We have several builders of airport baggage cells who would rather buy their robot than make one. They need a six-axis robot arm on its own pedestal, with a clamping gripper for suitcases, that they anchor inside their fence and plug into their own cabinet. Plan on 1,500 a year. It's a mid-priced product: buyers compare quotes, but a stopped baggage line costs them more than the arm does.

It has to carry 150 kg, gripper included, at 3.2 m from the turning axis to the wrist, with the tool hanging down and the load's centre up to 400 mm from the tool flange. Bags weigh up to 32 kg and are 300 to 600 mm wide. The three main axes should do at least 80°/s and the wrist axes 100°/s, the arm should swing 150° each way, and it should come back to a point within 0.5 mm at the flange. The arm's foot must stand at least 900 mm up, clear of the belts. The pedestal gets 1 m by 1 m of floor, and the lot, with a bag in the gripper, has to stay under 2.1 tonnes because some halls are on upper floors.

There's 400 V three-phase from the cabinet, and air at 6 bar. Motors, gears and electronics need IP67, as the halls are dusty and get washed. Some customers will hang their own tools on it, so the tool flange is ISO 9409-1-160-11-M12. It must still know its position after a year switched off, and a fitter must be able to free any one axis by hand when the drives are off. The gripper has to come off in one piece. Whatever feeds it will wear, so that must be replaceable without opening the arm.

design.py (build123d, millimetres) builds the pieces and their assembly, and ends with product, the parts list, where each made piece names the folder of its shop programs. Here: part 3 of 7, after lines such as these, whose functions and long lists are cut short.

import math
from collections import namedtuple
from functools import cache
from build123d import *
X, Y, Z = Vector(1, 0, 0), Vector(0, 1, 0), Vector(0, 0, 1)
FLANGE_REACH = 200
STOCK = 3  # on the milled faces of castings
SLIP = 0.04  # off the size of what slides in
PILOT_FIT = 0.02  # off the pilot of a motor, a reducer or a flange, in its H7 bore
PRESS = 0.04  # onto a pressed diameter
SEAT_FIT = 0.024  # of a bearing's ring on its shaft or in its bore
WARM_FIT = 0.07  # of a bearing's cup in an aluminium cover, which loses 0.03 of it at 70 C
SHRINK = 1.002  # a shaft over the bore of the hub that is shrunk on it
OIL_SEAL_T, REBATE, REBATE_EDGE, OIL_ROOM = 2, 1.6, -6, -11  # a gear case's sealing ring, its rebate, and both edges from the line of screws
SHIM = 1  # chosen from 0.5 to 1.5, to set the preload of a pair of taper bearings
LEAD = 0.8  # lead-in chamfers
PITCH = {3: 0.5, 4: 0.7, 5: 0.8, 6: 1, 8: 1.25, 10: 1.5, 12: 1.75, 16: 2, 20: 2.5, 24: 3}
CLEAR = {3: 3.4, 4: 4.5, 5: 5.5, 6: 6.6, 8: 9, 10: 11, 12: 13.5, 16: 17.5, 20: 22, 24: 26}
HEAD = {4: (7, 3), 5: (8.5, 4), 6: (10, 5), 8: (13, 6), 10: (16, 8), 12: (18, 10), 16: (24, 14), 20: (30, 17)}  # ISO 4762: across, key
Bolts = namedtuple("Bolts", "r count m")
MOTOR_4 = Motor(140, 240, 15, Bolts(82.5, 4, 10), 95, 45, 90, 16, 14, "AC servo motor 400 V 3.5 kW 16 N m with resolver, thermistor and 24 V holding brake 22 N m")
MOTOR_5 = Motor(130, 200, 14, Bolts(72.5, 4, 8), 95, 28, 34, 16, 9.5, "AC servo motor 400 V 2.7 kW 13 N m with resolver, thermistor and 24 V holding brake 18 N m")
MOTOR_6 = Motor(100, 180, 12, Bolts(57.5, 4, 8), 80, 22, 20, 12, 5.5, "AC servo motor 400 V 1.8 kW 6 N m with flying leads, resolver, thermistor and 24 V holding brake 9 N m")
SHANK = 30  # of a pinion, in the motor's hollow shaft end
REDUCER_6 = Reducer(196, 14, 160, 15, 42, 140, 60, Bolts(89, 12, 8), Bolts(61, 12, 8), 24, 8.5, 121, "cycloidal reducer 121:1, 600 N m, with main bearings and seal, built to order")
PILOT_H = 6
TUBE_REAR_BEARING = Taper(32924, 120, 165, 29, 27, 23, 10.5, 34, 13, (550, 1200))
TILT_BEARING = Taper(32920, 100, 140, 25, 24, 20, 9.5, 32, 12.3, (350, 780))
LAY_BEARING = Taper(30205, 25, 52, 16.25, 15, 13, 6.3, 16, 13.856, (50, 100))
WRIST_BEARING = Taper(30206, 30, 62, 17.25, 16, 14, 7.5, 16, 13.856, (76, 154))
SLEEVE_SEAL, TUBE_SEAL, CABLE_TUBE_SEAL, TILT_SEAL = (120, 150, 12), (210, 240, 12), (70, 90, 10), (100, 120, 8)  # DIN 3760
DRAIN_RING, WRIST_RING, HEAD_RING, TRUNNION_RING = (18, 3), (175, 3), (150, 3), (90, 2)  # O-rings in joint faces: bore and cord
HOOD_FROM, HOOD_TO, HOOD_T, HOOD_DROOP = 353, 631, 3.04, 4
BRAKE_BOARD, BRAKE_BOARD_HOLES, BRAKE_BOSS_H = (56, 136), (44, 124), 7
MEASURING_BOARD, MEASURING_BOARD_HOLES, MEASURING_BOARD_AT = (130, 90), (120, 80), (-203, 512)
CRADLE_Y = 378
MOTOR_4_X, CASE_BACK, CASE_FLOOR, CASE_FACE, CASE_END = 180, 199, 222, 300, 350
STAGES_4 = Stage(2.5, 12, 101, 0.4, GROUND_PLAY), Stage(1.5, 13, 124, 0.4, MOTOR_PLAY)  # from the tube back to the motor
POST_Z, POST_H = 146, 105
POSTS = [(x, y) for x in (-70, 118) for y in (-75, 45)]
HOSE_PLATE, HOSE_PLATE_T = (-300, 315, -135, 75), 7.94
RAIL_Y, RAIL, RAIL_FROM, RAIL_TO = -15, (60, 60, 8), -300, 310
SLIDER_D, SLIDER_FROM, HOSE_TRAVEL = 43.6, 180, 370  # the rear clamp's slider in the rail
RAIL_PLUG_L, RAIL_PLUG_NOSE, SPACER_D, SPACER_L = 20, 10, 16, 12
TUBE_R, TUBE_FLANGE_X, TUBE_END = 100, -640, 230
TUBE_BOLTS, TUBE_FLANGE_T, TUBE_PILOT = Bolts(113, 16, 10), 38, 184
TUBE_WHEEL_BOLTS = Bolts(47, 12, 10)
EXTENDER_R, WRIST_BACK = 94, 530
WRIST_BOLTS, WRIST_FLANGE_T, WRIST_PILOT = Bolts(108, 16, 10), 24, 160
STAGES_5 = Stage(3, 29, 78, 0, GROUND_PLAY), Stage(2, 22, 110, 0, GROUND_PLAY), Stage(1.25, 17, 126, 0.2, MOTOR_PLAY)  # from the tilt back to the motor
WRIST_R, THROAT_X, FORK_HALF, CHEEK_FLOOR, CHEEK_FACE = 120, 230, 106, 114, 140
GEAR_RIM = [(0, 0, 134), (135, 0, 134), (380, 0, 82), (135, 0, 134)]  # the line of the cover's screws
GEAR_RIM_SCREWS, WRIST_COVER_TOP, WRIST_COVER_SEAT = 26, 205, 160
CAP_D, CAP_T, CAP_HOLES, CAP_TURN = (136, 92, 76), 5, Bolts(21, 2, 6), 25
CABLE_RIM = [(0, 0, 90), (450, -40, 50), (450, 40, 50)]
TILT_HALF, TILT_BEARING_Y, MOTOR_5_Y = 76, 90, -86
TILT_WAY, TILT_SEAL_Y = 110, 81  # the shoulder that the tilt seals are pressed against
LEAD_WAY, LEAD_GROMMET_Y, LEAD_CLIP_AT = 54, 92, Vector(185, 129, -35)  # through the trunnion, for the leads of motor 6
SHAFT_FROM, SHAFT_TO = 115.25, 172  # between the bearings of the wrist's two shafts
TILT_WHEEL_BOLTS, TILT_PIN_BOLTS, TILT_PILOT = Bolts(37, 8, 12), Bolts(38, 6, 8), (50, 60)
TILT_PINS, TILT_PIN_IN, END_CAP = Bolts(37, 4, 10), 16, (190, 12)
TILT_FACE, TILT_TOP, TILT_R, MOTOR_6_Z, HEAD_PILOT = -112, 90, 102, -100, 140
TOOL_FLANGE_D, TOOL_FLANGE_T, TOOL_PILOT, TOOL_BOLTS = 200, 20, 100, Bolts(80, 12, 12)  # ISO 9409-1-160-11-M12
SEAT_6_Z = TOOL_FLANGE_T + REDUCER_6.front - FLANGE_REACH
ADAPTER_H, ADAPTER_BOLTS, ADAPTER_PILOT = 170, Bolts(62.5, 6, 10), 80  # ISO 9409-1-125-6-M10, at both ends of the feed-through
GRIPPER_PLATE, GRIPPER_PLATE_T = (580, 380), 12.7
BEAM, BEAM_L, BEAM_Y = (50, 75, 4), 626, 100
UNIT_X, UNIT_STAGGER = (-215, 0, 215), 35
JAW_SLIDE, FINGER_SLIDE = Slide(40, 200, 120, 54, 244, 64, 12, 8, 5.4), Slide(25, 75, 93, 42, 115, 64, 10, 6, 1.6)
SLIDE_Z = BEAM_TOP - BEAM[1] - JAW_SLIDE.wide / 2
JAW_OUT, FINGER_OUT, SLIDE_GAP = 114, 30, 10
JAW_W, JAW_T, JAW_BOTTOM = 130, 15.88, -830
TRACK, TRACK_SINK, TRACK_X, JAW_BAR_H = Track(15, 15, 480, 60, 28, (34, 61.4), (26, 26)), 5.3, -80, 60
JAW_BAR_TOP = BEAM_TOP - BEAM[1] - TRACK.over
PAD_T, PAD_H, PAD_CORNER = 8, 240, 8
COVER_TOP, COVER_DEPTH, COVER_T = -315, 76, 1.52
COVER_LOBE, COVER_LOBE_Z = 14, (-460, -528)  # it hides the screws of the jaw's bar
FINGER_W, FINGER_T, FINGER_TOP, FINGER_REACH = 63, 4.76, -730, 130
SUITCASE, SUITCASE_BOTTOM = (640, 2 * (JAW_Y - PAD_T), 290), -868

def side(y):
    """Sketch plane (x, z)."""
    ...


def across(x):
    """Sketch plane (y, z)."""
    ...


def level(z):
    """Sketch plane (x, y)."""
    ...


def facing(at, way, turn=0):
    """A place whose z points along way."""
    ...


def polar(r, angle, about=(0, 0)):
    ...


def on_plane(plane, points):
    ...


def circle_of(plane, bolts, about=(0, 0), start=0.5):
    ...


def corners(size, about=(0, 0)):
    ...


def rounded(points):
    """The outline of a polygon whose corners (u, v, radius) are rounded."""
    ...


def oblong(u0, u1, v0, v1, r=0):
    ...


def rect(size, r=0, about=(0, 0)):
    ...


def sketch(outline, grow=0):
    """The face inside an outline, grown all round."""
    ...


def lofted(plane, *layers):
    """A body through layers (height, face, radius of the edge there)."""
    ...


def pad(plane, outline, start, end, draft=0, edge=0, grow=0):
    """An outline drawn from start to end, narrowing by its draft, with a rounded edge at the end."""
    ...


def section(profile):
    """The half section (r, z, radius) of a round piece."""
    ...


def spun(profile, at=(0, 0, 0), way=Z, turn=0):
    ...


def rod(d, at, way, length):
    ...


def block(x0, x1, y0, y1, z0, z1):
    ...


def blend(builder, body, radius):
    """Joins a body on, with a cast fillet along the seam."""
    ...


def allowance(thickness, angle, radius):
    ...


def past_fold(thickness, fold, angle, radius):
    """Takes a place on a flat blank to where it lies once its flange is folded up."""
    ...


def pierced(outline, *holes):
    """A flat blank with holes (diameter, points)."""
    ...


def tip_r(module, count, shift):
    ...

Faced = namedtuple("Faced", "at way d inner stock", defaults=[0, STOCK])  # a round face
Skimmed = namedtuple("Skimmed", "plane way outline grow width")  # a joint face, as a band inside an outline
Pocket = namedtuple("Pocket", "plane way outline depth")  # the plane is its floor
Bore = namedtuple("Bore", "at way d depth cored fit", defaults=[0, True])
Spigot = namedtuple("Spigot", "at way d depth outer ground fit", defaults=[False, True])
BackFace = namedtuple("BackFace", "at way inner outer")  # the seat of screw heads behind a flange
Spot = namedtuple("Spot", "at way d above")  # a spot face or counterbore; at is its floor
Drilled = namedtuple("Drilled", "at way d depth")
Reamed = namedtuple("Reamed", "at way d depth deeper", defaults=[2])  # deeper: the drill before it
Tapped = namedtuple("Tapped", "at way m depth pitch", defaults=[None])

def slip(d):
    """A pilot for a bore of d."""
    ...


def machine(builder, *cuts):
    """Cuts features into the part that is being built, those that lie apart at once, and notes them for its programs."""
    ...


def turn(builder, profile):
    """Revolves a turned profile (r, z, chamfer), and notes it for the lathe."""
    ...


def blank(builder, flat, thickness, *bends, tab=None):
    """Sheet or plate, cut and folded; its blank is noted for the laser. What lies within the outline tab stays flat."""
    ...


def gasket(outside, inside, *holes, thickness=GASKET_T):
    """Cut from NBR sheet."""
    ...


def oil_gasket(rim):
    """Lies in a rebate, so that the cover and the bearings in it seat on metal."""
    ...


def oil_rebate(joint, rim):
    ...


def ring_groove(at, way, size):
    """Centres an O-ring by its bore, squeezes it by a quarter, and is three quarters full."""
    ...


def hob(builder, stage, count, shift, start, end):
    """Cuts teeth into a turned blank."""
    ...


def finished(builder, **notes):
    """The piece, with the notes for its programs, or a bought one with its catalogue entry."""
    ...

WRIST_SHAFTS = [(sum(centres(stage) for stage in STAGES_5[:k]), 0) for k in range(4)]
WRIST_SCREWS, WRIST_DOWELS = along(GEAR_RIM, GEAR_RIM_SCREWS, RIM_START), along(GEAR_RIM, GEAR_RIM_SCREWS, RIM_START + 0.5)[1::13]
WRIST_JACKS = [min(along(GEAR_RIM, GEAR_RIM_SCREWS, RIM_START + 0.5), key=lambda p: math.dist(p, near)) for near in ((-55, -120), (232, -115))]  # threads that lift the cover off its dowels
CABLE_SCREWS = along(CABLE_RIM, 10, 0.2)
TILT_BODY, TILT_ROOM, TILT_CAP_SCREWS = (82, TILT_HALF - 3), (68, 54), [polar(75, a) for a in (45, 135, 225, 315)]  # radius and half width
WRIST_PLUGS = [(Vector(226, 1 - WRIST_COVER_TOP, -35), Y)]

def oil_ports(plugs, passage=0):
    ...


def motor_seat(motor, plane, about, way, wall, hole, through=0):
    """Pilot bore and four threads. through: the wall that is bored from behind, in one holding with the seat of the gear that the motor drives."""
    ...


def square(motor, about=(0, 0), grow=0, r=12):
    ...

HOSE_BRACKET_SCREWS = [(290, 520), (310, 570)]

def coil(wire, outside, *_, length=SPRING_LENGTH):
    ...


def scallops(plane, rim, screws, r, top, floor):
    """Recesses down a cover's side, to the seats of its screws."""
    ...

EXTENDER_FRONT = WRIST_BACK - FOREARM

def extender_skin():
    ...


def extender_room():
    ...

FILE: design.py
def make_extender():
    front, back = X * EXTENDER_FRONT, X * TUBE_FLANGE_X
    with BuildPart() as extender:
        add(extender_skin())
        add(extender_room(), mode=Mode.SUBTRACT)
        machine(extender, Faced([front - X * PILOT_H], X, 236, 142), Spigot([front - X * PILOT_H], X, slip(WRIST_PILOT), PILOT_H, 246),
                Drilled(circle_of(across(front.X), WRIST_BOLTS), X, CLEAR[10], WRIST_FLANGE_T + 4), Reamed([front + Z * WRIST_BOLTS.r], X, 8, 10),
                BackFace([front + X * WRIST_FLANGE_T], X, 2 * EXTENDER_R + 6, 242),
                Faced([back + X * PILOT_H], -X, 250, 156), Spigot([back + X * PILOT_H], -X, slip(TUBE_PILOT), PILOT_H, 256),
                Tapped(circle_of(across(back.X), TUBE_BOLTS), -X, 10, 25), Reamed([back + Z * TUBE_BOLTS.r], -X, 8, 12))
    return finished(extender)


# ================================================================ Wrist
@cache
def wrist_housing_skin():
    with BuildPart() as wrist:
        add(spun([(0, -160), (WRIST_R - 20, -160), (WRIST_R, 215, 10000), (WRIST_R, WRIST_BACK + STOCK), (0, WRIST_BACK + STOCK)], way=X))
        blend(wrist, lofted(side, (-CHEEK_FACE - STOCK, sketch(GEAR_RIM, 12)), (-FORK_HALF + 4, sketch(GEAR_RIM, 12), 20), (-30, sketch(GEAR_RIM, -11), 10)), 6)
        blend(wrist, lofted(side, (CHEEK_FACE + STOCK, sketch(CABLE_RIM, 9)), (10, sketch(CABLE_RIM, 7))), 12)
        add(pad(side, oblong(330, 502, -93, 93, 54), 0, -96, edge=22))  # covers the seat of motor 5
        add(pad(level, oblong(-300, THROAT_X, -FORK_HALF, FORK_HALF, 30), -200, 200), mode=Mode.SUBTRACT)  # the fork's gap
        blend(wrist, [pad(side, [(0, 0, 84)], way * (FORK_HALF + 1), way * (TILT_HALF + 2), 4, 3) for way in (-1, 1)], 4)
        blend(wrist, pad(side, [(*WRIST_SHAFTS[1], 46)], -FORK_HALF - 1, -90, 8, 4), 4)
        add([pad(side, oblong(60, THROAT_X + 10, -24, 24, 8), way * (FORK_HALF + 1), way * (TILT_HALF + 5), 8, 3) for way in (-1, 1)])  # ribs that stiffen the cheeks and feed the bosses
        add(pad(side, oblong(-146.5, -129, -36, 36, 4), -CHEEK_FACE + 2, -FORK_HALF))  # it stands on this pad while its flange is milled
    return wrist.part


@cache
def wrist_housing_room():
    with BuildPart() as room:
        add(pad(side, GEAR_RIM, -CHEEK_FACE - 40, -CHEEK_FLOOR, edge=2, grow=OIL_ROOM))
        add(pad(side, CABLE_RIM, CHEEK_FACE + 40, CHEEK_FLOOR, edge=3, grow=-7))
        add(pad(side, oblong(THROAT_X + 14, 490, -81, 81, 42), CHEEK_FLOOR + 10, MOTOR_5_Y + STOCK))  # motor 5
        add(spun([(0, THROAT_X + 16), (104, THROAT_X + 16, 10), (107, 470, 10), (76, 500), (76, WRIST_BACK + 50), (0, WRIST_BACK + 50)], way=X) & block(0, 700, -78, 80, -200, 200))
        add(rod(TILT_WAY, (0, -150, 0), Y, 300))
        add(pad(side, [(LEAD_CLIP_AT.X, LEAD_CLIP_AT.Z, 11)], CHEEK_FLOOR, LEAD_CLIP_AT.Y, 5), mode=Mode.SUBTRACT)
    return room.part


def make_wrist_housing():
    back, shafts = X * WRIST_BACK, WRIST_SHAFTS[1:3]
    with BuildPart() as wrist:
        add(wrist_housing_skin())
        add(wrist_housing_room(), mode=Mode.SUBTRACT)
        machine(wrist, Skimmed(side(-CHEEK_FACE), Y, GEAR_RIM, 15, 30), oil_rebate(side(-CHEEK_FACE), GEAR_RIM), Skimmed(side(CHEEK_FACE), -Y, CABLE_RIM, 11, 30))
        for way in (Y, -Y):
            machine(wrist, Bore([way * -CHEEK_FLOOR], way, TILT_BEARING.od - PRESS, CHEEK_FLOOR - TILT_BEARING_Y, TILT_WAY), Bore([way * -TILT_BEARING_Y], way, TILT_SEAL[1], TILT_BEARING_Y - TILT_SEAL_Y, TILT_WAY))
        deep = CHEEK_FLOOR - SHAFT_FROM + WRIST_BEARING.wide
        machine(wrist, Bore(on_plane(side(-CHEEK_FLOOR), shafts), Y, WRIST_BEARING.od - SEAT_FIT, deep), Bore(on_plane(side(deep - CHEEK_FLOOR), shafts), Y, 52, 1, fit=False),
                Bore(on_plane(side(-CHEEK_FLOOR), WRIST_SHAFTS[3:]), Y, 40, 32, fit=False),
                Tapped(on_plane(side(-CHEEK_FACE), WRIST_SCREWS), Y, 8, 18), Reamed(on_plane(side(-CHEEK_FACE), WRIST_DOWELS), Y, 8, 12),
                Pocket(side(MOTOR_5_Y), -Y, square(MOTOR_5, WRIST_SHAFTS[3], 1), STOCK + 1), *motor_seat(MOTOR_5, side(MOTOR_5_Y), WRIST_SHAFTS[3], -Y, 18, 40),
                Tapped(on_plane(side(CHEEK_FACE), CABLE_SCREWS), -Y, 6, 14),
                Faced([back], -X, 246, 146), Bore([back], -X, WRIST_PILOT, PILOT_H + 2, 152), Tapped(circle_of(across(WRIST_BACK), WRIST_BOLTS), -X, 10, 24),
                Reamed([back + Z * WRIST_BOLTS.r], -X, 8, 12), ring_groove(back, -X, WRIST_RING), *clip_holes("wrist housing"))
    return finished(wrist)


WRIST_CROWN = [(0, 0, 80), (135, 0, 72), (380, 0, 56), (135, 0, 72)]
CROWN_HOLES = [(102, 44), (102, -44)]


def wrist_cover_skin():
    return lofted(side, (STOCK - CHEEK_FACE, sketch(GEAR_RIM, 12)), (-170, sketch(GEAR_RIM, 10.5), 8), (-WRIST_COVER_TOP, sketch(WRIST_CROWN), 12))


def wrist_cover_room():
    top = -WRIST_COVER_TOP
    with BuildPart() as room:
        add(lofted(side, (STOCK - CHEEK_FACE, sketch(GEAR_RIM, OIL_ROOM)), (-SHAFT_TO - 2, sketch(GEAR_RIM, OIL_ROOM - 2)), (top + 10, sketch(WRIST_CROWN, -2))))
        add([pad(side, [(*at, 47)], top, -SHAFT_TO - 2, 5) for at in WRIST_SHAFTS[1:3]], mode=Mode.SUBTRACT)
        add([pad(side, [(at.X, at.Z, 19)], top, top + 18, 5) for at, _ in WRIST_PLUGS], mode=Mode.SUBTRACT)
    return room.part


def make_wrist_cover():
    joint, shafts, deep = side(-CHEEK_FACE), WRIST_SHAFTS[1:3], WRIST_BEARING.wide + SHIM
    with BuildPart() as cover:
        add(wrist_cover_skin())
        add(wrist_cover_room(), mode=Mode.SUBTRACT)
        machine(cover, Skimmed(joint, -Y, GEAR_RIM, 15, 30), Bore(on_plane(side(-SHAFT_TO - 2), shafts), -Y, WRIST_BEARING.od - WARM_FIT, deep - 2),
                Bore(on_plane(side(-SHAFT_TO - deep), shafts), -Y, 52, 2, fit=False),  # blind, so that no oil reaches the caps
                Drilled(on_plane(joint, WRIST_SCREWS), -Y, CLEAR[8], 22), Reamed(on_plane(joint, WRIST_DOWELS), -Y, 8, 10),
                Tapped(on_plane(joint, WRIST_JACKS), -Y, 8, 22), Spot(on_plane(side(-WRIST_COVER_SEAT), WRIST_JACKS), Y, 10, 30), Drilled(on_plane(side(-WRIST_COVER_TOP), CROWN_HOLES), Y, 8, 3),
                Spot(on_plane(side(-WRIST_COVER_SEAT), WRIST_SCREWS), Y, 15, 45),
                *[Bore(on_plane(side(-WRIST_COVER_TOP), [at]), Y, d, CAP_T) for at, d in zip(WRIST_SHAFTS, CAP_D)], *oil_ports(WRIST_PLUGS))
    return finished(cover)


def make_wrist_gasket():
    return oil_gasket(GEAR_RIM)


def cap(d, holes=False):
    """Pressed into a dry recess of the wrist cover, over a shaft; a pin spanner twists the smaller ones out."""
    with BuildPart() as disc:
        turn(disc, [(0, 0), (d / 2 + PRESS, 0, 0.5), (d / 2 + PRESS, CAP_T, 1.5), (0, CAP_T)])
        if holes:
            machine(disc, Drilled(circle_of(level(CAP_T), CAP_HOLES), -Z, CAP_HOLES.m, 1.5))
    return finished(disc)


def make_large_cap():
    return cap(CAP_D[0])


def make_middle_cap():
    return cap(CAP_D[1], holes=True)


def make_small_cap():
    return cap(CAP_D[2], holes=True)


def cable_cover_skin():
    with BuildPart() as cover:
        add(lofted(side, (CHEEK_FACE - STOCK, sketch(CABLE_RIM, 9)), (CHEEK_FACE + 14, sketch(CABLE_RIM, 8), 6), (200, sketch(CABLE_RIM, -16), 14)))
        add(scallops(side, CABLE_RIM, CABLE_SCREWS, 5.7, 201, CHEEK_FACE + 16), mode=Mode.SUBTRACT)
    return cover.part


def cable_cover_room():
    return lofted(side, (CHEEK_FACE - STOCK, sketch(CABLE_RIM, -9)), (CHEEK_FACE + 32, sketch(CABLE_RIM, -10.5)), (194, sketch(CABLE_RIM, -20), 9))


def make_cable_cover():
    with BuildPart() as cover:
        add(cable_cover_skin())
        add(cable_cover_room(), mode=Mode.SUBTRACT)
        machine(cover, Skimmed(side(CHEEK_FACE), Y, CABLE_RIM, 11, 30), Drilled(on_plane(side(CHEEK_FACE), CABLE_SCREWS), Y, CLEAR[6], 16), Spot(on_plane(side(CHEEK_FACE + 14), CABLE_SCREWS), -Y, 11, 3))
    return finished(cover)


def make_cable_gasket():
    return gasket(sketch(CABLE_RIM, 8.5), sketch(CABLE_RIM, -7), (CLEAR[6], CABLE_SCREWS))


def tilt_housing_skin():
    with BuildPart() as tilt:
        extrude(level(-90) * tilt_section(*TILT_BODY), 90 + TILT_TOP + STOCK, dir=Z)
        revolve(section([(0, TILT_FACE - STOCK), (TILT_R, TILT_FACE - STOCK), (TILT_R, -90, 6), (0, -86)]), Axis.Z)
        add(rod(106, (0, -TILT_HALF - STOCK, 0), Y, 2 * (TILT_HALF + STOCK)))
    return tilt.part


def tilt_section(r, half):
    """A circle between two flats."""
    face = (Rot(0, 0, 90) * sketch([(0, 0, r)]) & sketch(rect((4 * r, 2 * half)))).face()
    return face.fillet_2d(6, face.vertices())


def tilt_housing_room():
    return Solid.extrude(level(-160) * tilt_section(*TILT_ROOM), Z * 300)


def make_tilt_housing():
    with BuildPart() as tilt:
        add(tilt_housing_skin())
        add(tilt_housing_room(), mode=Mode.SUBTRACT)
        machine(tilt, Faced([Z * TILT_FACE], Z, 210, 100), Bore([Z * TILT_FACE], Z, HEAD_PILOT, 13, 108), Tapped(circle_of(level(TILT_FACE), REDUCER_6.bolts), Z, 8, 17), ring_groove(Z * TILT_FACE, Z, HEAD_RING),
                Faced([Z * TILT_TOP], -Z, 190, 90), Tapped(on_plane(level(TILT_TOP), TILT_CAP_SCREWS), -Z, 5, 11))
        for way, bolts, pilot in ((Y, TILT_WHEEL_BOLTS, TILT_PILOT[0]), (-Y, TILT_PIN_BOLTS, TILT_PILOT[1])):
            machine(tilt, Faced([way * -TILT_HALF], way, 112), Bore([way * -TILT_HALF], way, pilot, PILOT_H), Tapped(circle_of(side(-way.Y * TILT_HALF), bolts), way, bolts.m, 26),
                    ring_groove(way * -TILT_HALF, way, TRUNNION_RING))
        machine(tilt, Bore([Y * (TILT_HALF - PILOT_H)], -Y, LEAD_WAY, 18, fit=False), Drilled(circle_of(side(-TILT_HALF), TILT_PINS), Y, TILT_PINS.m, TILT_PIN_IN + 1))
    return finished(tilt)


def make_tilt_cap():
    with BuildPart() as lid:
        blank(lid, tilt_section(*TILT_BODY).cut(*[sketch([(*p, CLEAR[5] / 2)]) for p in TILT_CAP_SCREWS]).face(), HOOD_T)
    return finished(lid)


def make_tilt_gasket():
    return gasket(tilt_section(*TILT_BODY), tilt_section(*TILT_ROOM), (CLEAR[5], TILT_CAP_SCREWS))


def make_tilt_head():
    """Carries reducer 6 on one face and motor 6 on the other."""
    seat, floor = SEAT_6_Z, SEAT_6_Z + REDUCER_6.spigot + 1
    pilot = slip(HEAD_PILOT) / 2
    with BuildPart() as head:
        turn(head, [(MOTOR_6.spigot / 2, floor, LEAD), (REDUCER_6.body / 2, floor), (REDUCER_6.body / 2, seat, LEAD), (TILT_R, seat, 1), (TILT_R, TILT_FACE, 1), (pilot, TILT_FACE), (pilot, MOTOR_6_Z, LEAD), (MOTOR_6.spigot / 2, MOTOR_6_Z, LEAD)])
        machine(head, Drilled(circle_of(level(TILT_FACE), REDUCER_6.bolts), -Z, CLEAR[8], TILT_FACE - seat + 1), Tapped(circle_of(level(MOTOR_6_Z), MOTOR_6.bolts), -Z, 8, 15))
        stay = STAY_PLANE.offset(-STAY_SPACER).from_local_coords(STAY_TOP) - Z * FLANGE_REACH
        machine(head, Tapped([stay], -STAY_PLANE.z_dir, 8, 13))
    return finished(head)

def make_tool_flange():
    """ISO 9409-1-160-11-M12; its face lies on z = 0."""
    holes, t = circle_of(Plane.XY, TOOL_BOLTS, start=0), TOOL_FLANGE_T
    with BuildPart() as flange:
        turn(flange, [(REDUCER_6.pilot / 2, 8, LEAD), (TOOL_PILOT / 2, 8), (TOOL_PILOT / 2, 0, LEAD), (TOOL_FLANGE_D / 2, 0, 1), (TOOL_FLANGE_D / 2, t, 1), (REDUCER_6.pilot / 2, t, LEAD)])
        machine(flange, Reamed(holes[:1], Z, 12, 12), Tapped(holes[1:], Z, 12, t + 4), Drilled(circle_of(Plane.XY, REDUCER_6.out_bolts), Z, CLEAR[8], t + 1), Spot(circle_of(level(9), REDUCER_6.out_bolts), Z, 14, 10))
    return finished(flange)


def make_tilt_trunnion():
    """Hollow, for the cables of motor 6."""
    r, pilot, neck = (TILT_BEARING.bore + SEAT_FIT) / 2, slip(TILT_PILOT[1]) / 2, TILT_BEARING_Y + TILT_BEARING.wide
    head = TILT_BEARING.bore / 2 + 7
    with BuildPart() as pin:
        turn(pin, [(LEAD_WAY / 2, TILT_HALF - 5, 1), (pilot, TILT_HALF - 5, LEAD), (pilot, TILT_HALF), (r, TILT_HALF, 1.5), (r, neck + SHIM), (head, neck + SHIM, 0.5), (head, neck + 8, 1), (LEAD_WAY / 2, neck + 8, 4)])
        machine(pin, Drilled(circle_of(level(neck + 8), TILT_PIN_BOLTS), -Z, CLEAR[8], neck + 9 - TILT_HALF))
    return finished(pin)


# ================================================================ Gears of axes 4 and 5
TUBE_WHEEL_WEB, LAY_PINION_END, LAY_END = 250, 274, 296
LAY_WASHER, LAY_WASHER_X = (10.5, 30, 5), LAY_END + LAY_BEARING.cone
TILT_WHEEL_WEB, SECOND_PLANE, FAST_PINION = 128, 150, 146
Key = namedtuple("Key", "shaft wide high long sunk at")  # DIN 6885 A
LAY_KEY, SLOW_KEY, FAST_KEY = Key(25, 8, 7, 18, 4, 285), Key(44, 12, 8, 18, 5, 160.5), Key(34, 10, 8, 18, 5, 135)


def key_outline(key):
    return [(0, key.at + way * (key.long - key.wide) / 2, key.wide / 2) for way in (-1, 1)]


def key_seat(key):
    return Pocket(across(key.shaft / 2 - key.sunk), -X, key_outline(key), key.sunk + 1)


def keyed_wheel(stage, key, hub, rim):
    """Warmed and shrunk on, over its key."""
    r, hub_r, tip = key.shaft / 2, key.shaft / 2 + 12, tip_r(stage.module, stage.wheel, -stage.shift)
    top = key.shaft / 2 + key.high - key.sunk + 0.3
    with BuildPart() as wheel:
        turn(wheel, [(r, hub[0], LEAD), (hub_r, hub[0]), (hub_r + 1, rim[0]), (tip, rim[0], 0.2), (tip, rim[1], 0.2), (r + 6, rim[1]), (r + 5, hub[1]), (r, hub[1], LEAD)])
        hob(wheel, stage, stage.wheel, -stage.shift, *rim)
        extrude(level(hub[0]) * sketch(oblong(0, top, -key.wide / 2, key.wide / 2)), hub[1] - hub[0], dir=Z, mode=Mode.SUBTRACT, clean=False)
    return finished(wheel, keyway=(key.wide, top, *hub))


def motor_pinion(stage, motor, length):
    """Its shank is chilled and shrunk into the motor's warmed shaft, whose end lies on z = 0."""
    r, tip = motor.socket * SHRINK / 2, tip_r(stage.module, stage.pinion, stage.shift)
    with BuildPart() as pinion:
        turn(pinion, [(0, -SHANK), (r, -SHANK, LEAD), (r, 0), (tip, 0, 0.2), (tip, length, 0.2), (0, length)])
        hob(pinion, stage, stage.pinion, stage.shift, 0, length)
    return finished(pinion)


def make_tube_wheel():
    stage, seat, bore = STAGES_4[0], (TUBE_REAR_BEARING.bore + SEAT_FIT + SLIP) / 2, CABLE_TUBE_SEAL[0] / 2
    tip, start, end = tip_r(stage.module, stage.wheel, -stage.shift), CASE_FLOOR + 4, LAY_PINION_END - 3
    with BuildPart() as wheel:
        turn(wheel, [(bore, TUBE_END, LEAD), (seat, TUBE_END), (seat, CASE_FLOOR + SHIM, LEAD), (seat + 9, CASE_FLOOR + SHIM), (seat + 11, start), (tip, start, 0.2), (tip, end, 0.2), (110, end), (106, TUBE_WHEEL_WEB), (bore, TUBE_WHEEL_WEB, LEAD)])
        machine(wheel, Drilled(circle_of(level(TUBE_WHEEL_WEB), TUBE_WHEEL_BOLTS), -Z, CLEAR[10], TUBE_WHEEL_WEB - TUBE_END + 1))
        hob(wheel, stage, stage.wheel, -stage.shift, start, end)
    return finished(wheel)


def make_lay_pinion():
    """Gets its wheel and front cone on the bench, and goes in with the tube wheel, in mesh. The rear cone is then pushed on by hand, and a screw clamps it."""
    stage, tight, r, seat = STAGES_4[0], LAY_BEARING.bore / 2 + 0.01, LAY_BEARING.bore / 2 - 0.005, LAY_KEY.shaft * SHRINK / 2
    tip, start, end = tip_r(stage.module, stage.pinion, stage.shift), CASE_FLOOR - LAY_BEARING.cone, LAY_WASHER_X - 0.5
    with BuildPart() as shaft:
        turn(shaft, [(0, start), (tight, start, LEAD), (tight, CASE_FLOOR), (tip, CASE_FLOOR, 0.2), (tip, LAY_PINION_END, 0.2), (seat, LAY_PINION_END), (seat, LAY_END - LEAD),
                     (r, LAY_END - LEAD), (r, end, LEAD), (0, end)])
        machine(shaft, key_seat(LAY_KEY), Tapped([Z * end], -Z, 10, 18))
        hob(shaft, stage, stage.pinion, stage.shift, CASE_FLOOR, LAY_PINION_END)
    return finished(shaft)


def make_lay_wheel():
    return keyed_wheel(STAGES_4[1], LAY_KEY, (LAY_PINION_END, LAY_END), (LAY_PINION_END + 1, LAY_END - 2))


def make_motor_4_pinion():
    return motor_pinion(STAGES_4[1], MOTOR_4, 26)


def make_tilt_wheel():
    """Its hub is the tilt housing's trunnion on the gear side. Four spring pins carry the torque, and an end cap keeps the oil from bore, pins and screws."""
    stage, r, pilot, neck = STAGES_5[0], (TILT_BEARING.bore + SEAT_FIT) / 2, slip(TILT_PILOT[0]) / 2, TILT_BEARING_Y + TILT_BEARING.wide
    tip, end = tip_r(stage.module, stage.wheel, 0), SECOND_PLANE - 2
    with BuildPart() as wheel:
        turn(wheel, [(16, TILT_HALF - 5, LEAD), (pilot, TILT_HALF - 5, LEAD), (pilot, TILT_HALF), (r, TILT_HALF, 1.5), (r, neck), (r + 7, neck), (r + 9, neck + 2), (tip, neck + 2, 0.2), (tip, end, 0.2),
                     (END_CAP[0] / 2, end, LEAD), (END_CAP[0] / 2, end - END_CAP[1]), (90, end - END_CAP[1]), (88, TILT_WHEEL_WEB), (16, TILT_WHEEL_WEB, LEAD)])
        machine(wheel, *[Drilled(circle_of(level(TILT_WHEEL_WEB), holes), -Z, d, TILT_WHEEL_WEB - TILT_HALF + 1) for holes, d in ((TILT_WHEEL_BOLTS, CLEAR[12]), (TILT_PINS, TILT_PINS.m))])
        hob(wheel, stage, stage.wheel, 0, neck + 2, end)
    return finished(wheel)


def make_slow_pinion():
    stage, r, seat, start = STAGES_5[0], WRIST_BEARING.bore / 2 + 0.01, SLOW_KEY.shaft * SHRINK / 2, CHEEK_FLOOR + 3
    tip = tip_r(stage.module, stage.pinion, 0)
    with BuildPart() as shaft:
        turn(shaft, [(0, SHAFT_FROM - 16), (r, SHAFT_FROM - 16, LEAD), (r, SHAFT_FROM), (r + 4, SHAFT_FROM), (r + 5, start), (tip, start, 0.2), (tip, SECOND_PLANE, 0.2), (seat, SECOND_PLANE), (seat, SHAFT_TO, 1.5),
                     (r, SHAFT_TO), (r, SHAFT_TO + 16, LEAD), (0, SHAFT_TO + 16)])
        machine(shaft, key_seat(SLOW_KEY))
        hob(shaft, stage, stage.pinion, 0, start, SECOND_PLANE)
    return finished(shaft)


def make_slow_wheel():
    return keyed_wheel(STAGES_5[1], SLOW_KEY, (SECOND_PLANE, SHAFT_TO - 0.5), (SECOND_PLANE + 0.5, SHAFT_TO - 1))


def make_fast_pinion():
    stage, r, seat = STAGES_5[1], WRIST_BEARING.bore / 2 + 0.01, FAST_KEY.shaft * SHRINK / 2
    tip = tip_r(stage.module, stage.pinion, 0)
    with BuildPart() as shaft:
        turn(shaft, [(0, SHAFT_FROM - 16), (r, SHAFT_FROM - 16, LEAD), (r, SHAFT_FROM), (seat, SHAFT_FROM, 0.5), (seat, FAST_PINION), (tip, FAST_PINION, 0.2), (tip, SHAFT_TO, 0.2), (r, SHAFT_TO), (r, SHAFT_TO + 16, LEAD), (0, SHAFT_TO + 16)])
        machine(shaft, key_seat(FAST_KEY))
        hob(shaft, stage, stage.pinion, 0, FAST_PINION, SHAFT_TO)
    return finished(shaft)


def make_fast_wheel():
    return keyed_wheel(STAGES_5[2], FAST_KEY, (FAST_PINION - 22, FAST_PINION), (FAST_PINION - 18, FAST_PINION - 1))


def make_motor_5_pinion():
    return motor_pinion(STAGES_5[2], MOTOR_5, 27)


def make_cable_tube():
    """Leads the harness through the oil of axis 4."""
    r = CABLE_TUBE_SEAL[0] / 2
    with BuildPart() as tube:
        turn(tube, [(r - 4, TUBE_END, 1.5), (r + PRESS / 2, TUBE_END, LEAD), (r + PRESS / 2, TUBE_WHEEL_WEB), (r, TUBE_WHEEL_WEB), (r, CASE_END + 2, 1.5), (r - 4, CASE_END + 2, 1.5)])
    return finished(tube)


# ================================================================ Boards
BOARD_T = 1.6
BUS_NETS, BRAKE_NETS = ("VIN", "GND", "RS485_A", "RS485_B"), ("RELEASE", "GND", "HAND", "SENSE")
BUS_PLUG_AT, RESOLVER_PLUGS = (-40, 33), {(1, 2): (-42, 15), (3, 4): (-42, -5), (5, 6): (-42, -25)}  # on the measuring board


def resolver_nets(k):
    """Excitation, sine and cosine pair of a resolver and the motor's thermistor, in the order of its pins. The thermistors lie in one loop."""
    return "EXC", "GND", f"SIN{k}_P", f"SIN{k}_N", f"COS{k}_P", f"COS{k}_N", f"PTC{k}", f"PTC{k + 1}" if k < 6 else "GND"


def board(size, holes):
    with BuildPart() as laminate:
        with BuildSketch():
            Rectangle(*size)
            with GridLocations(*holes, 2, 2):
                Circle(1.6, mode=Mode.SUBTRACT)
        extrude(amount=BOARD_T)
    return finished(laminate)


def make_measuring_board():
    return board(MEASURING_BOARD, MEASURING_BOARD_HOLES)


def make_brake_board():
    return board(BRAKE_BOARD, BRAKE_BOARD_HOLES)


# ================================================================ Hose pack
LOW_CLAMP, TALL_CLAMP, CLAMP_PITCH, GUIDE_DIP, GUIDE_TURN = 66, 100, 76, 15, 15
RAIL_Z = POST_Z + POST_H + HOSE_PLATE_T
RAIL_SCREWS, HOSE_GUIDE_X, SLIDING_CLAMP_X, PLATE_CLIPS = (-120, 10, 140), -240, 230, (-110, 150)
TALL_FOOT, CLAMP_FLOAT = 12, 0.5  # the sliding clamp rides clear of the rail
TALL_HALF, BEND_R, BEND_LEAN, BEND_TAIL, GLAND_L = 20, 60, 40, 36, 12  # the hose ends in an elbow, which turns down behind the rail
BEND_END = Pos(TALL_HALF, 0, TALL_CLAMP) * Rot(BEND_LEAN, 0, 0) * facing((BEND_R, 0, -BEND_R), -Z)
RAIL_PLUG_SCREWS = RAIL_FROM + RAIL_PLUG_L / 2, RAIL_TO - RAIL_PLUG_L / 2
SPACER_SEAT = RAIL[1] / 2 + CLAMP_FLOAT - SPACER_L
HOSE_SPRING, HOSE_SPRING_LENGTH = (2.5, 42, 30, 640), SLIDER_FROM - RAIL_FROM - RAIL_PLUG_L  # 39 N at rest and 118 N drawn out
BRACKET_Y, BRACKET_T, BRACKET_FOLD, BRACKET_SHELF = CRADLE_Y + 42, 9.53, (396, 104, 12), 250
BRACKET_CLAMP = past_fold(BRACKET_T, *BRACKET_FOLD) * facing((BRACKET_FOLD[0] + BRACKET_SHELF - 54, 424, 0), -Z, 14)
ARCH_CLAMP = facing((160, 84, BRACKET_T), Z)
DECK_CLAMP, ARM_CLAMPS = (30, 180), [(-100, 500), (-40, 890)]
HUB_BRACKET_REACH, HUB_BRACKET_T, HUB_BRACKET_SCREWS = 260, 7.94, [(0, 0), (30, 0)]
HUB_CLIP, HUB_TOOL_CLIP = (Vector(15 - HUB_BRACKET_REACH, y, 25) for y in (-10, -27))


def clamp_screws(at=(0, 0), turn=0):
    return [polar(CLAMP_PITCH / 2, turn + a, at) for a in (0, 180)]


def make_hose_post():
    with BuildPart() as post:
        turn(post, [(0, 0), (14, 0, 1), (14, POST_H, 1), (0, POST_H)])
        machine(post, Tapped([Z * 0], Z, 10, 24), Tapped([Z * POST_H], -Z, 10, 24), Drilled([Vector(0, -14, 36)], Y, 12, 4))  # for a hook spanner
    return finished(post)


def make_hose_plate():
    with BuildPart() as plate:
        blank(plate, pierced(oblong(*HOSE_PLATE, 15), (CLEAR[10], POSTS), (CLEAR[8], [(x, RAIL_Y) for x in RAIL_SCREWS])), HOSE_PLATE_T)
        machine(plate, Tapped([Vector(*clip.at[:2], HOSE_PLATE_T) for clip in CLIPS.values() if clip.owner == "hose plate"], -Z, 6, 11))
    return finished(plate)


def box_tube(size, start, end):
    """A length of rectangular tube along x, standing on z = 0."""
    w, h, wall = size
    return Solid.extrude(across(start) * (sketch(oblong(-w / 2, w / 2, 0, h, 1)) - sketch(oblong(wall - w / 2, w / 2 - wall, wall, h - wall))).face(), X * (end - start))


def make_hose_rail():
    """Guides the rear clamp, which pays out hose against a spring; the slot's front end is its stop."""
    back, front = (x for x, _ in clamp_screws((SLIDING_CLAMP_X, 0)))
    r = SPACER_D / 2 + 0.2
    with BuildPart() as rail:
        add(box_tube(RAIL, RAIL_FROM, RAIL_TO))
        machine(rail, Tapped([X * x for x in RAIL_SCREWS], Z, 8, 12), Tapped(on_plane(level(RAIL[1]), clamp_screws((HOSE_GUIDE_X, 0))), -Z, 8, 12),
                Pocket(level(RAIL[1] - RAIL[2] - 0.5), -Z, [(front - HOSE_TRAVEL + 0.2, 0, r), (back + 1, 0, r)], RAIL[2] + 1),
                Drilled([Vector(x, RAIL[0] / 2, RAIL[1] / 2) for x in RAIL_PLUG_SCREWS], -Y, CLEAR[6], RAIL[2] + 1))
    return finished(rail)


def make_rail_plug():
    """The front one seats the spring, and the rear one stops the slider."""
    r, end = RAIL[0] / 2 - RAIL[2] - SLIP, RAIL_PLUG_L + RAIL_PLUG_NOSE
    with BuildPart() as plug:
        turn(plug, [(0, 0), (r, 0, 1), (r, RAIL_PLUG_L, 0.5), (17, RAIL_PLUG_L), (17, end, 2), (0, end)])
        machine(plug, Tapped([Vector(r, 0, RAIL_PLUG_L / 2)], -X, 6, 15))
    return finished(plug)


def make_hose_slider():
    length = RAIL_TO - RAIL_PLUG_L - RAIL_PLUG_NOSE - SLIDER_FROM
    seats = [Vector(0, SPACER_SEAT, x - SLIDER_FROM) for x, _ in clamp_screws((SLIDING_CLAMP_X, 0))]
    with BuildPart() as slider:
        turn(slider, [(0, 0), (SLIDER_D / 2, 0, 0.5), (SLIDER_D / 2, length, 1), (0, length)])
        machine(slider, Spot(seats, -Y, SPACER_D, 4), Tapped(seats, -Y, 8, 24))
    return finished(slider)


def make_hose_spring():
    return coil(*HOSE_SPRING, length=HOSE_SPRING_LENGTH)


def make_hose_bracket():
    """Stands on the cradle arm, and holds the hose above the balancer; x runs up it and y to the rear."""
    fold, end = BRACKET_FOLD[0], BRACKET_FOLD[0] + BRACKET_SHELF
    outline = [(-25, 262, 10), (100, 270, 20), (110, 58, 10), (210, 58, 10), (226, 270, 20), (fold + 40, 270, 30), (end, 388, 10), (end, 470, 10), (fold + 30, 460), (fold - 36, 460, 8), (fold - 36, 370, 12), (-25, 330, 10)]
    with BuildPart() as bracket:
        blank(bracket, pierced(rounded(outline), (CLEAR[12], [(z - HOSE_BRACKET_SCREWS[0][1], x) for x, z in HOSE_BRACKET_SCREWS])), BRACKET_T, BRACKET_FOLD)
        machine(bracket, *[Tapped(on_plane(seat, clamp_screws()), -seat.z_dir, 8, 13) for seat in (Plane(BRACKET_CLAMP), Plane(ARCH_CLAMP))])
    return finished(bracket)


def make_hub_bracket():
    """Reaches over an open hub of the lower arm, and holds the harness on the axis."""
    radius = 12
    fold = HUB_CLIP.X + HUB_BRACKET_T + radius - allowance(HUB_BRACKET_T, 90, radius) / 2
    with BuildPart() as bracket:
        blank(bracket, pierced(oblong(fold - 34, 44, -36, 16, 6), (CLEAR[6], HUB_BRACKET_SCREWS)), HUB_BRACKET_T, (fold, 90, radius))
        machine(bracket, Tapped([HUB_CLIP, HUB_TOOL_CLIP], X, 6, 11))
    return finished(bracket)


# ================================================================ Gripper
DISC_T, DISC_SEAT, COLLAR_T, HOSE_ARM_T, SPOOL_PLATE_T = 24, 11, 31.75, 7.94, 19.05
ROTOR_D, ROTOR_FOOT_D, ROTOR_BOTTOM, ROTOR_SEAT = 146, 156, SPOOL_PLATE_T - ADAPTER_H, -103  # of the rotary feed-through; the seat is its screws'
STATOR_D, STATOR_BOTTOM, COLLAR_Z = 172, -116, -90
STATOR_PORTS, ROTOR_PORTS = ([Rot(0, 0, a) * facing((r, v, z), X) for v in (-14, 14)] for a, r, z in ((-60, 92, -103), (42, 84, -131)))  # bus and air
COLLAR_FRONT, COLLAR_BACK, COLLAR_NECK, COLLAR_END = -250, -220, (42, 94), 192
COLLAR_SLIT, COLLAR_EAR, PINCH_Y = 6, 22, 114
STAY_TURN, STAY_R, STAY_T, STAY_W, STAY_SPACER = 60, 105, 4.76, 32, 3
STAY_TOP, STAY_SCREWS = (0, FLANGE_REACH + (TILT_FACE + SEAT_6_Z) / 2), corners((16, 0), (0, COLLAR_Z + COLLAR_T / 2))[:2]
STAY_PLANE = Plane(Rot(0, 0, STAY_TURN) * across(STAY_R).location)
MOUNT_SCREWS, MOUNT_PINS = corners((UNIT_X[-1], 90)), corners((UNIT_X[-1], 0))[:2]  # between the side units and between the beams, where a driver reaches them from below
MOUNT_PIN = 10, 24
GRIPPER_BOLTS = Bolts(TOOL_BOLTS.r, 6, 12)
HOSE_ARM_SCREW, HOSE_ARM_PIN = ((x, COLLAR_Z + COLLAR_T / 2) for x in (176, 128))
HOSE_ARM_FOLD, GRIPPER_CLAMP, GRIPPER_CLAMP_SLOPE = (310, 70, 10), (378, -44), 5  # the hose leaves outward, and so bends least as axis 5 turns
SLIDE_SCREWS = [(x + way * UNIT_STAGGER, y) for x in UNIT_X for way in (-1, 1) for y in (-BEAM_Y, BEAM_Y)]
VALVES, VALVES_Y, VALVE_SCREWS = (552, 54, 36), -158, (-266, 266)
LIFT_VALVE_X, JAW_VALVE_X = 8, 33  # from a unit's middle
SENSOR_SOCKET, NODE_SOCKET = (-VALVES[1] / 2 - 8, 11), (-12, 38)  # a cylinder's sensor plugs in under its valve's ports, clear of the bent wrist
VALVE_INLETS, VALVE_PORT_Z, PORT_PITCH, PORT_H = (130, 158), 28, 9, 10  # bus and air in, and mirrored out; push-in fittings
FINGER_SLIDE_Z = FINGER_TOP + FINGER_SLIDE.plate + FINGER_OUT + SLIDE_GAP
FINGER_SLIDE_SCREWS = corners((34, 60), (0, FINGER_SLIDE_Z + 50))
JAW_SCREWS = corners((28, 104), (-UNIT_STAGGER, SLIDE_Z))
JAW_BAR_SCREWS = [(TRACK_X, JAW_BAR_TOP - down) for down in (10, JAW_BAR_H - 10)]
TRACK_HOLES = range(TRACK.pitch // 2, TRACK.long, TRACK.pitch)
CARRIAGE_SCREWS = [p for x in UNIT_X for way in (-1, 1) for p in corners(TRACK.holes, (x + way * TRACK_X, 0))]
COVER_SCREW_Z = {-1: (-560, -780), 1: (-400, -780)}
SENSOR_X, SENSOR_BRACKET_SCREWS = 319, [(272, -14), (272, 44)]
Sensor = namedtuple("Sensor", "at size screws window grams name")  # on the bracket at the gripper's end: (y, z), and its depth
EDGE_SENSOR = Sensor((-110, -412), (270, 44, 40), (240, 0), (220, 22), 420, "diffuse light array 24 V 0.1 A, 270 long, with switching output, lead and loop-through socket, IP67")
HEIGHT_SENSOR = Sensor((185, -388), (130, 112, 52), (104, 0), (90, 34), 780, "laser distance sensor 24 V 0.1 A, with IO-Link and lead, IP67")


def make_adapter():
    pilot, spigot = slip(TOOL_PILOT) / 2, slip(ADAPTER_PILOT) / 2
    with BuildPart() as disc:
        turn(disc, [(30, -DISC_T - PILOT_H, 1), (spigot, -DISC_T - PILOT_H, LEAD), (spigot, -DISC_T), (95, -DISC_T, 1), (95, 0, 1), (pilot, 0), (pilot, PILOT_H, LEAD), (30, PILOT_H, 1)])
        machine(disc, Drilled(circle_of(Plane.XY, GRIPPER_BOLTS), -Z, CLEAR[12], DISC_T + 1), Spot(circle_of(level(-DISC_SEAT), GRIPPER_BOLTS), Z, 20, DISC_T - DISC_SEAT + 1),
                Tapped(circle_of(Plane.XY, ADAPTER_BOLTS, start=0), -Z, 10, DISC_T + 4), Reamed([X * TOOL_BOLTS.r], -Z, 12, 14))
    return finished(disc)


def make_collar():
    """The clamp block: a screw across its slit draws it shut on the feed-through's stator, and its arm carries the hose."""
    r, s, middle = STATOR_D / 2, COLLAR_SLIT / 2, COLLAR_T / 2
    stay = [(*tuple(STAY_PLANE.from_local_coords((v, 0)))[:2], 4) for v in (-40, 34)]
    outline = rounded([(-96, -28, 100), (COLLAR_NECK[0], COLLAR_FRONT, 4), (COLLAR_END, COLLAR_FRONT, 3), (COLLAR_END, COLLAR_BACK, 3), (COLLAR_NECK[1], COLLAR_BACK, 12), (COLLAR_NECK[1], -60, 60), (101, 0, 90), *stay[:1],
                       (COLLAR_EAR, stay[1][1] + 0.6, 4), (COLLAR_EAR, PINCH_Y + 14, 3), (-COLLAR_EAR, PINCH_Y + 14, 3), (-COLLAR_EAR, 98, 4), (-66, 80, 60), (-103, 30, 60)])
    with BuildPart() as collar:
        blank(collar, sketch(outline).cut(sketch([(0, 0, r - STOCK)]), sketch(oblong(-s, s, 0, 200))).face(), COLLAR_T)
        machine(collar, Bore([Z * COLLAR_T], -Z, STATOR_D, COLLAR_T + 0.5, STATOR_D - 2 * STOCK),
                Drilled([Vector(-COLLAR_EAR, PINCH_Y, middle)], X, CLEAR[8], COLLAR_EAR - 2), Tapped([Vector(s, PINCH_Y, middle)], X, 8, COLLAR_EAR),
                Drilled([Vector(HOSE_ARM_SCREW[0], COLLAR_FRONT, middle)], Y, CLEAR[10], COLLAR_BACK - COLLAR_FRONT + 1), Spot([Vector(HOSE_ARM_SCREW[0], COLLAR_FRONT + 12, middle)], Y, 18, 13),
                Reamed([Vector(HOSE_ARM_PIN[0], COLLAR_BACK, middle)], -Y, 8, COLLAR_BACK - COLLAR_FRONT + 1), Tapped([at - Z * COLLAR_Z for at in on_plane(STAY_PLANE, STAY_SCREWS)], -STAY_PLANE.z_dir, 6, 12))
    return finished(collar)


def make_torque_stay():
    """Ties the clamp block to the tilt head, so that the hose doesn't turn with axis 6"""
    with BuildPart() as stay:
        blank(stay, pierced(oblong(-STAY_W / 2, STAY_W / 2, COLLAR_Z + 4, STAY_TOP[1] + 12, 5), (CLEAR[8], [STAY_TOP]), (CLEAR[6], STAY_SCREWS)), STAY_T)
    return finished(stay)


def make_spool_plate():
    """Stays on the robot. The gripper hangs from it on four screws and two pins, and comes off whole."""
    ends = [(*at, 15) for at in MOUNT_SCREWS]
    with BuildPart() as plate:
        blank(plate, pierced([ends[0], (0, 0, 84), *ends[1:3], (0, 0, 84), ends[3]], (ADAPTER_PILOT - 4, [(0, 0)])), SPOOL_PLATE_T)
        machine(plate, Bore([Vector()], Z, ADAPTER_PILOT, SPOOL_PLATE_T + 0.5, ADAPTER_PILOT - 4), Reamed(on_plane(level(0), MOUNT_PINS), Z, MOUNT_PIN[0], MOUNT_PIN[1] / 2, 1),
                Spot(circle_of(level(10.5), ADAPTER_BOLTS), Z, 18, 11), Drilled(circle_of(level(0), ADAPTER_BOLTS), Z, CLEAR[10], SPOOL_PLATE_T + 1),
                Tapped(on_plane(level(0), MOUNT_SCREWS), Z, 12, SPOOL_PLATE_T + 4))
    return finished(plate)


def make_hose_arm():
    """Lies behind the clamp block's arm, and is folded out under the hose's last clamp; drawn in (x, z) from the tool flange."""
    top, bottom = clamp_screws(GRIPPER_CLAMP, GRIPPER_CLAMP_SLOPE)
    start, high, neck = HOSE_ARM_PIN[0] - 14, COLLAR_Z + COLLAR_T, HOSE_ARM_FOLD[0] + 16
    flange = Plane(past_fold(HOSE_ARM_T, *HOSE_ARM_FOLD))
    with BuildPart() as arm:
        blank(arm, sketch(rounded([(start, COLLAR_Z, 4), (neck, COLLAR_Z, 10), (top[0] + 14, top[1] - 20, 8), (top[0] + 14, top[1] + 18, 8), (neck, bottom[1] + 18, 8), (neck, high, 5), (start, high, 4)])),
              HOSE_ARM_T, HOSE_ARM_FOLD)
        machine(arm, Tapped(on_plane(flange, [top, bottom]), flange.z_dir, 8, 12), Tapped(on_plane(level(0), [HOSE_ARM_SCREW]), Z, 10, 12), Reamed(on_plane(level(0), [HOSE_ARM_PIN]), Z, 8 + PILOT_FIT, 10))
    return finished(arm)


def sensor_screws(sensor):
    return corners(sensor.screws, sensor.at)[:2]


def make_sensor_bracket():
    """Hangs over the gripper's end; drawn in (y, z), with its foot folded onto the gripper plate."""
    radius = 4
    bend = allowance(HOOD_T, 90, radius)
    fold = bend / 2 + 40 - radius
    foot = fold + bend / 2 - radius + SENSOR_X
    face = [(60, -246, 20), (250, -306, 30), (250, -440, 8), (110, -440, 20), (40, -430, 20), (-240, -430, 8), (-240, -392, 8), (-30, -366, 30)]
    with BuildPart() as bracket:
        flat = pierced(rounded([(foot - 260, -30, 5), (foot - 260, 60, 5), *[(z + ADAPTER_H + 40, y, r) for y, z, r in face]]), (CLEAR[6], [(foot - x, y) for x, y in SENSOR_BRACKET_SCREWS]),
                       (CLEAR[5], [(z + ADAPTER_H + 40, y) for sensor in (EDGE_SENSOR, HEIGHT_SENSOR) for y, z in sensor_screws(sensor)]))
        blank(bracket, flat, HOOD_T, (fold, 90, radius))
    return finished(bracket)


def make_gripper_plate():
    with BuildPart() as plate:
        flat = pierced(rect(GRIPPER_PLATE, 15), (100, [(0, 0)]), (110, [(-195, 0), (195, 0)]))
        blank(plate, flat, GRIPPER_PLATE_T)
        top = level(GRIPPER_PLATE_T)
        machine(plate, Drilled(on_plane(top, MOUNT_SCREWS), -Z, CLEAR[12], 14), Reamed(on_plane(top, MOUNT_PINS), -Z, MOUNT_PIN[0] + PILOT_FIT, 14), Drilled(on_plane(top, SLIDE_SCREWS), -Z, CLEAR[8], 14),
                Tapped(on_plane(top, [(x, way * VALVES_Y) for x in VALVE_SCREWS for way in (-1, 1)] + SENSOR_BRACKET_SCREWS), -Z, 6, 16))
    return finished(plate)


def make_beam():
    with BuildPart() as beam:
        add(box_tube(BEAM, -BEAM_L / 2, BEAM_L / 2))
        machine(beam, Drilled([Vector(x, 0, BEAM[1]) for x, _ in SLIDE_SCREWS[::2]], -Z, CLEAR[8], BEAM[1] + 1),
                Drilled(on_plane(level(0), CARRIAGE_SCREWS), Z, CLEAR[4], BEAM[2] + 1), Drilled(on_plane(level(BEAM[1]), CARRIAGE_SCREWS), -Z, 9, BEAM[2] + 1))  # the screws go in through the top
    return finished(beam)


def make_jaw():
    """Lies in (x, z) of the gripper; its thickness runs outward."""
    w, lobe = JAW_W / 2, TRACK_X - 12
    with BuildPart() as jaw:
        blank(jaw, sketch(rounded([(-w, JAW_BOTTOM, 5), (w, JAW_BOTTOM, 5), (w, COVER_TOP - 20, 5), (-8, COVER_TOP, 8), (-8, SLIDE_Z + 62, 5), (-w, SLIDE_Z + 62, 5),
                                   (lobe, JAW_BAR_TOP + 2, 5), (lobe, JAW_BAR_TOP - JAW_BAR_H - 4, 5), (-w, JAW_BAR_TOP - JAW_BAR_H - 90, 30)])), JAW_T)
        machine(jaw, Drilled(on_plane(level(JAW_T), JAW_SCREWS + JAW_BAR_SCREWS), -Z, CLEAR[8], JAW_T + 1), Tapped(on_plane(level(JAW_T), FINGER_SLIDE_SCREWS), -Z, 5, JAW_T + 2),
                *[Tapped([Vector(way * w, z, JAW_T / 2) for z in COVER_SCREW_Z[way]], X * -way, 4, 10) for way in (-1, 1)])
    return finished(jaw)


def make_jaw_bar():
    """Carries the jaw's rail under both beams, whose carriages take the grip's 245 N m as 1.2 kN each; x runs away from the jaw, and y up"""
    under, middle = level(-0.4), JAW_T / 2
    with BuildPart() as bar:
        blank(bar, sketch(oblong(-STOCK, TRACK.long, -JAW_BAR_H, STOCK, 2)), JAW_T)
        machine(bar, *[Pocket(under, -Z, outline, JAW_T + 0.8) for outline in (oblong(-24, TRACK.long + 14, 0, 24, 11), oblong(-24, 0, -JAW_BAR_H - 14, 24, 11))],  # square to each other
                Tapped([Vector(x, 0, middle) for x in TRACK_HOLES], -Y, 4, 12), Tapped([Vector(0, z - JAW_BAR_TOP, middle) for _, z in JAW_BAR_SCREWS], X, 8, 22))
    return finished(bar)


def make_jaw_pad():
    with BuildPart() as rubber:
        blank(rubber, sketch(oblong(5 - JAW_W / 2, JAW_W / 2 - 5, JAW_BOTTOM + 3, JAW_BOTTOM + 3 + PAD_H, PAD_CORNER)), PAD_T)
    return finished(rubber)


def jaw_cover(lobed):
    """One flange is cut away for the jaw's bar: beside a flat lobe, or by a notch."""
    radius = 6
    bend = allowance(COVER_T, 90, radius)
    fold = JAW_W / 2 - radius + bend / 2
    edge, lobe, notch = fold + bend / 2 + COVER_DEPTH - radius, -JAW_W / 2 - COVER_T - COVER_LOBE, radius + 5 - JAW_W / 2
    if lobed:
        corner = [(lobe, COVER_TOP, 6), (lobe, COVER_LOBE_Z[0], 20), (notch, COVER_LOBE_Z[1], 2), (-edge, COVER_LOBE_Z[1], 4)]
    else:
        corner = [(JAW_T + 2 - edge, COVER_TOP, 4), (JAW_T + 2 - edge, COVER_LOBE_Z[0], 4), (-edge, COVER_LOBE_Z[0], 4)]
    with BuildPart() as cover:
        outline = rounded([(-edge, JAW_BOTTOM, 4), (edge, JAW_BOTTOM, 4), (edge, COVER_TOP, 4), *corner])
        flat = pierced(outline, (5, [(way * (edge - JAW_T / 2), z) for way in (-1, 1) for z in COVER_SCREW_Z[way]]))
        blank(cover, flat, COVER_T, (fold, -90, radius), (-fold, -90, radius), tab=lobed and oblong(-edge, notch + 3, COVER_LOBE_Z[1] + 2, COVER_TOP + 1))
    return finished(cover)


def make_jaw_cover():
    return jaw_cover(lobed=True)


def make_middle_jaw_cover():
    return jaw_cover(lobed=False)


FINGER_BACK = 66  # from the jaw's face to the inside of the finger's leg
FINGER_SCREWS = corners((36, 0))[:2]


def make_finger():
    """A hook that is drawn up under the bag; x runs up its leg."""
    radius = 5
    bend = allowance(FINGER_T, 90, radius)
    fold = (FINGER_TOP - FINGER_T - SUITCASE_BOTTOM) / 2 - radius + bend / 2
    flange = fold + bend / 2 - radius
    with BuildPart() as finger:
        flat = pierced(oblong(-flange - FINGER_REACH, flange + 44, -FINGER_W / 2, FINGER_W / 2, 8), (CLEAR[6], [(flange + FINGER_BACK - JAW_T - FINGER_SLIDE.thick / 2, u) for u, _ in FINGER_SCREWS]))
        blank(finger, flat, FINGER_T, (fold, -90, radius), (-fold, -90, radius))
    return finished(finger)


# ================================================================ Bought parts
PAINT = "#c4c4b8 paint"


def bought(builder, name, finish=None, material=None, grams=None, **more):
    """A bought piece, with the tapped holes that it comes with."""
    threads = [dict(male=False, d=cut.m, pitch=cut.pitch or PITCH[cut.m], to=list(at + cut.way * cut.depth), **{"from": list(at)}) for cut in getattr(builder, "cuts", []) if isinstance(cut, Tapped) for at in cut.at]
    return finished(builder, entry={key: value for key, value in (dict(bought=name, finish=finish, material=material, grams=grams, threads=threads) | more).items() if value})


def male(m, pitch, length):
    return [dict(male=True, d=m, pitch=pitch, to=[0, 0, -length], **{"from": [0, 0, 0]})]


def hexagon(z, flats):
    return level(z) * sketch(rounded([polar(flats / math.sqrt(3), 60 * k) for k in range(6)]))


@cache
def screw(m, length, finish="blackened steel"):
    head, key = HEAD[m]
    with BuildPart() as part:
        turn(part, [(0, -length), (m / 2, -length, 0.6), (m / 2, 0), (head / 2, 0), (head / 2, m, m / 10), (0, m)])
        extrude(hexagon(m, key), 0.55 * m, dir=-Z, mode=Mode.SUBTRACT)
    return bought(part, f"ISO4762 M{m}x{length}", finish)


@cache
def pan_screw(m, length):
    with BuildPart() as part:
        turn(part, [(0, -length), (m / 2, -length, 0.35), (m / 2, 0), (0.93 * m, 0), (0.93 * m, 0.8 * m, 0.4 * m), (0, 0.8 * m)])
    return bought(part, f"ISO7045 M{m}x{length}", "zinc steel")


def hex_bolt(length):
    with BuildPart() as part:
        turn(part, [(0, -length), (12, -length, 0.6), (12, 0), (0, 0)])
        extrude(hexagon(0, 36), 15, dir=Z)
    return bought(part, f"ISO4017 M24x{length}", "blackened steel")


def ring(bore, outside, length, *entry, **more):
    with BuildPart() as part:
        turn(part, [(bore / 2, 0), (outside / 2, 0, 0.3), (outside / 2, length, 0.3), (bore / 2, length)])
    return bought(part, *entry, **more)


def shim(bore, outside):
    return ring(bore + 0.2, outside - 0.2, SHIM, f"shim ring DIN988 {bore} x {outside} x {SHIM}", "steel", "steel DC01")
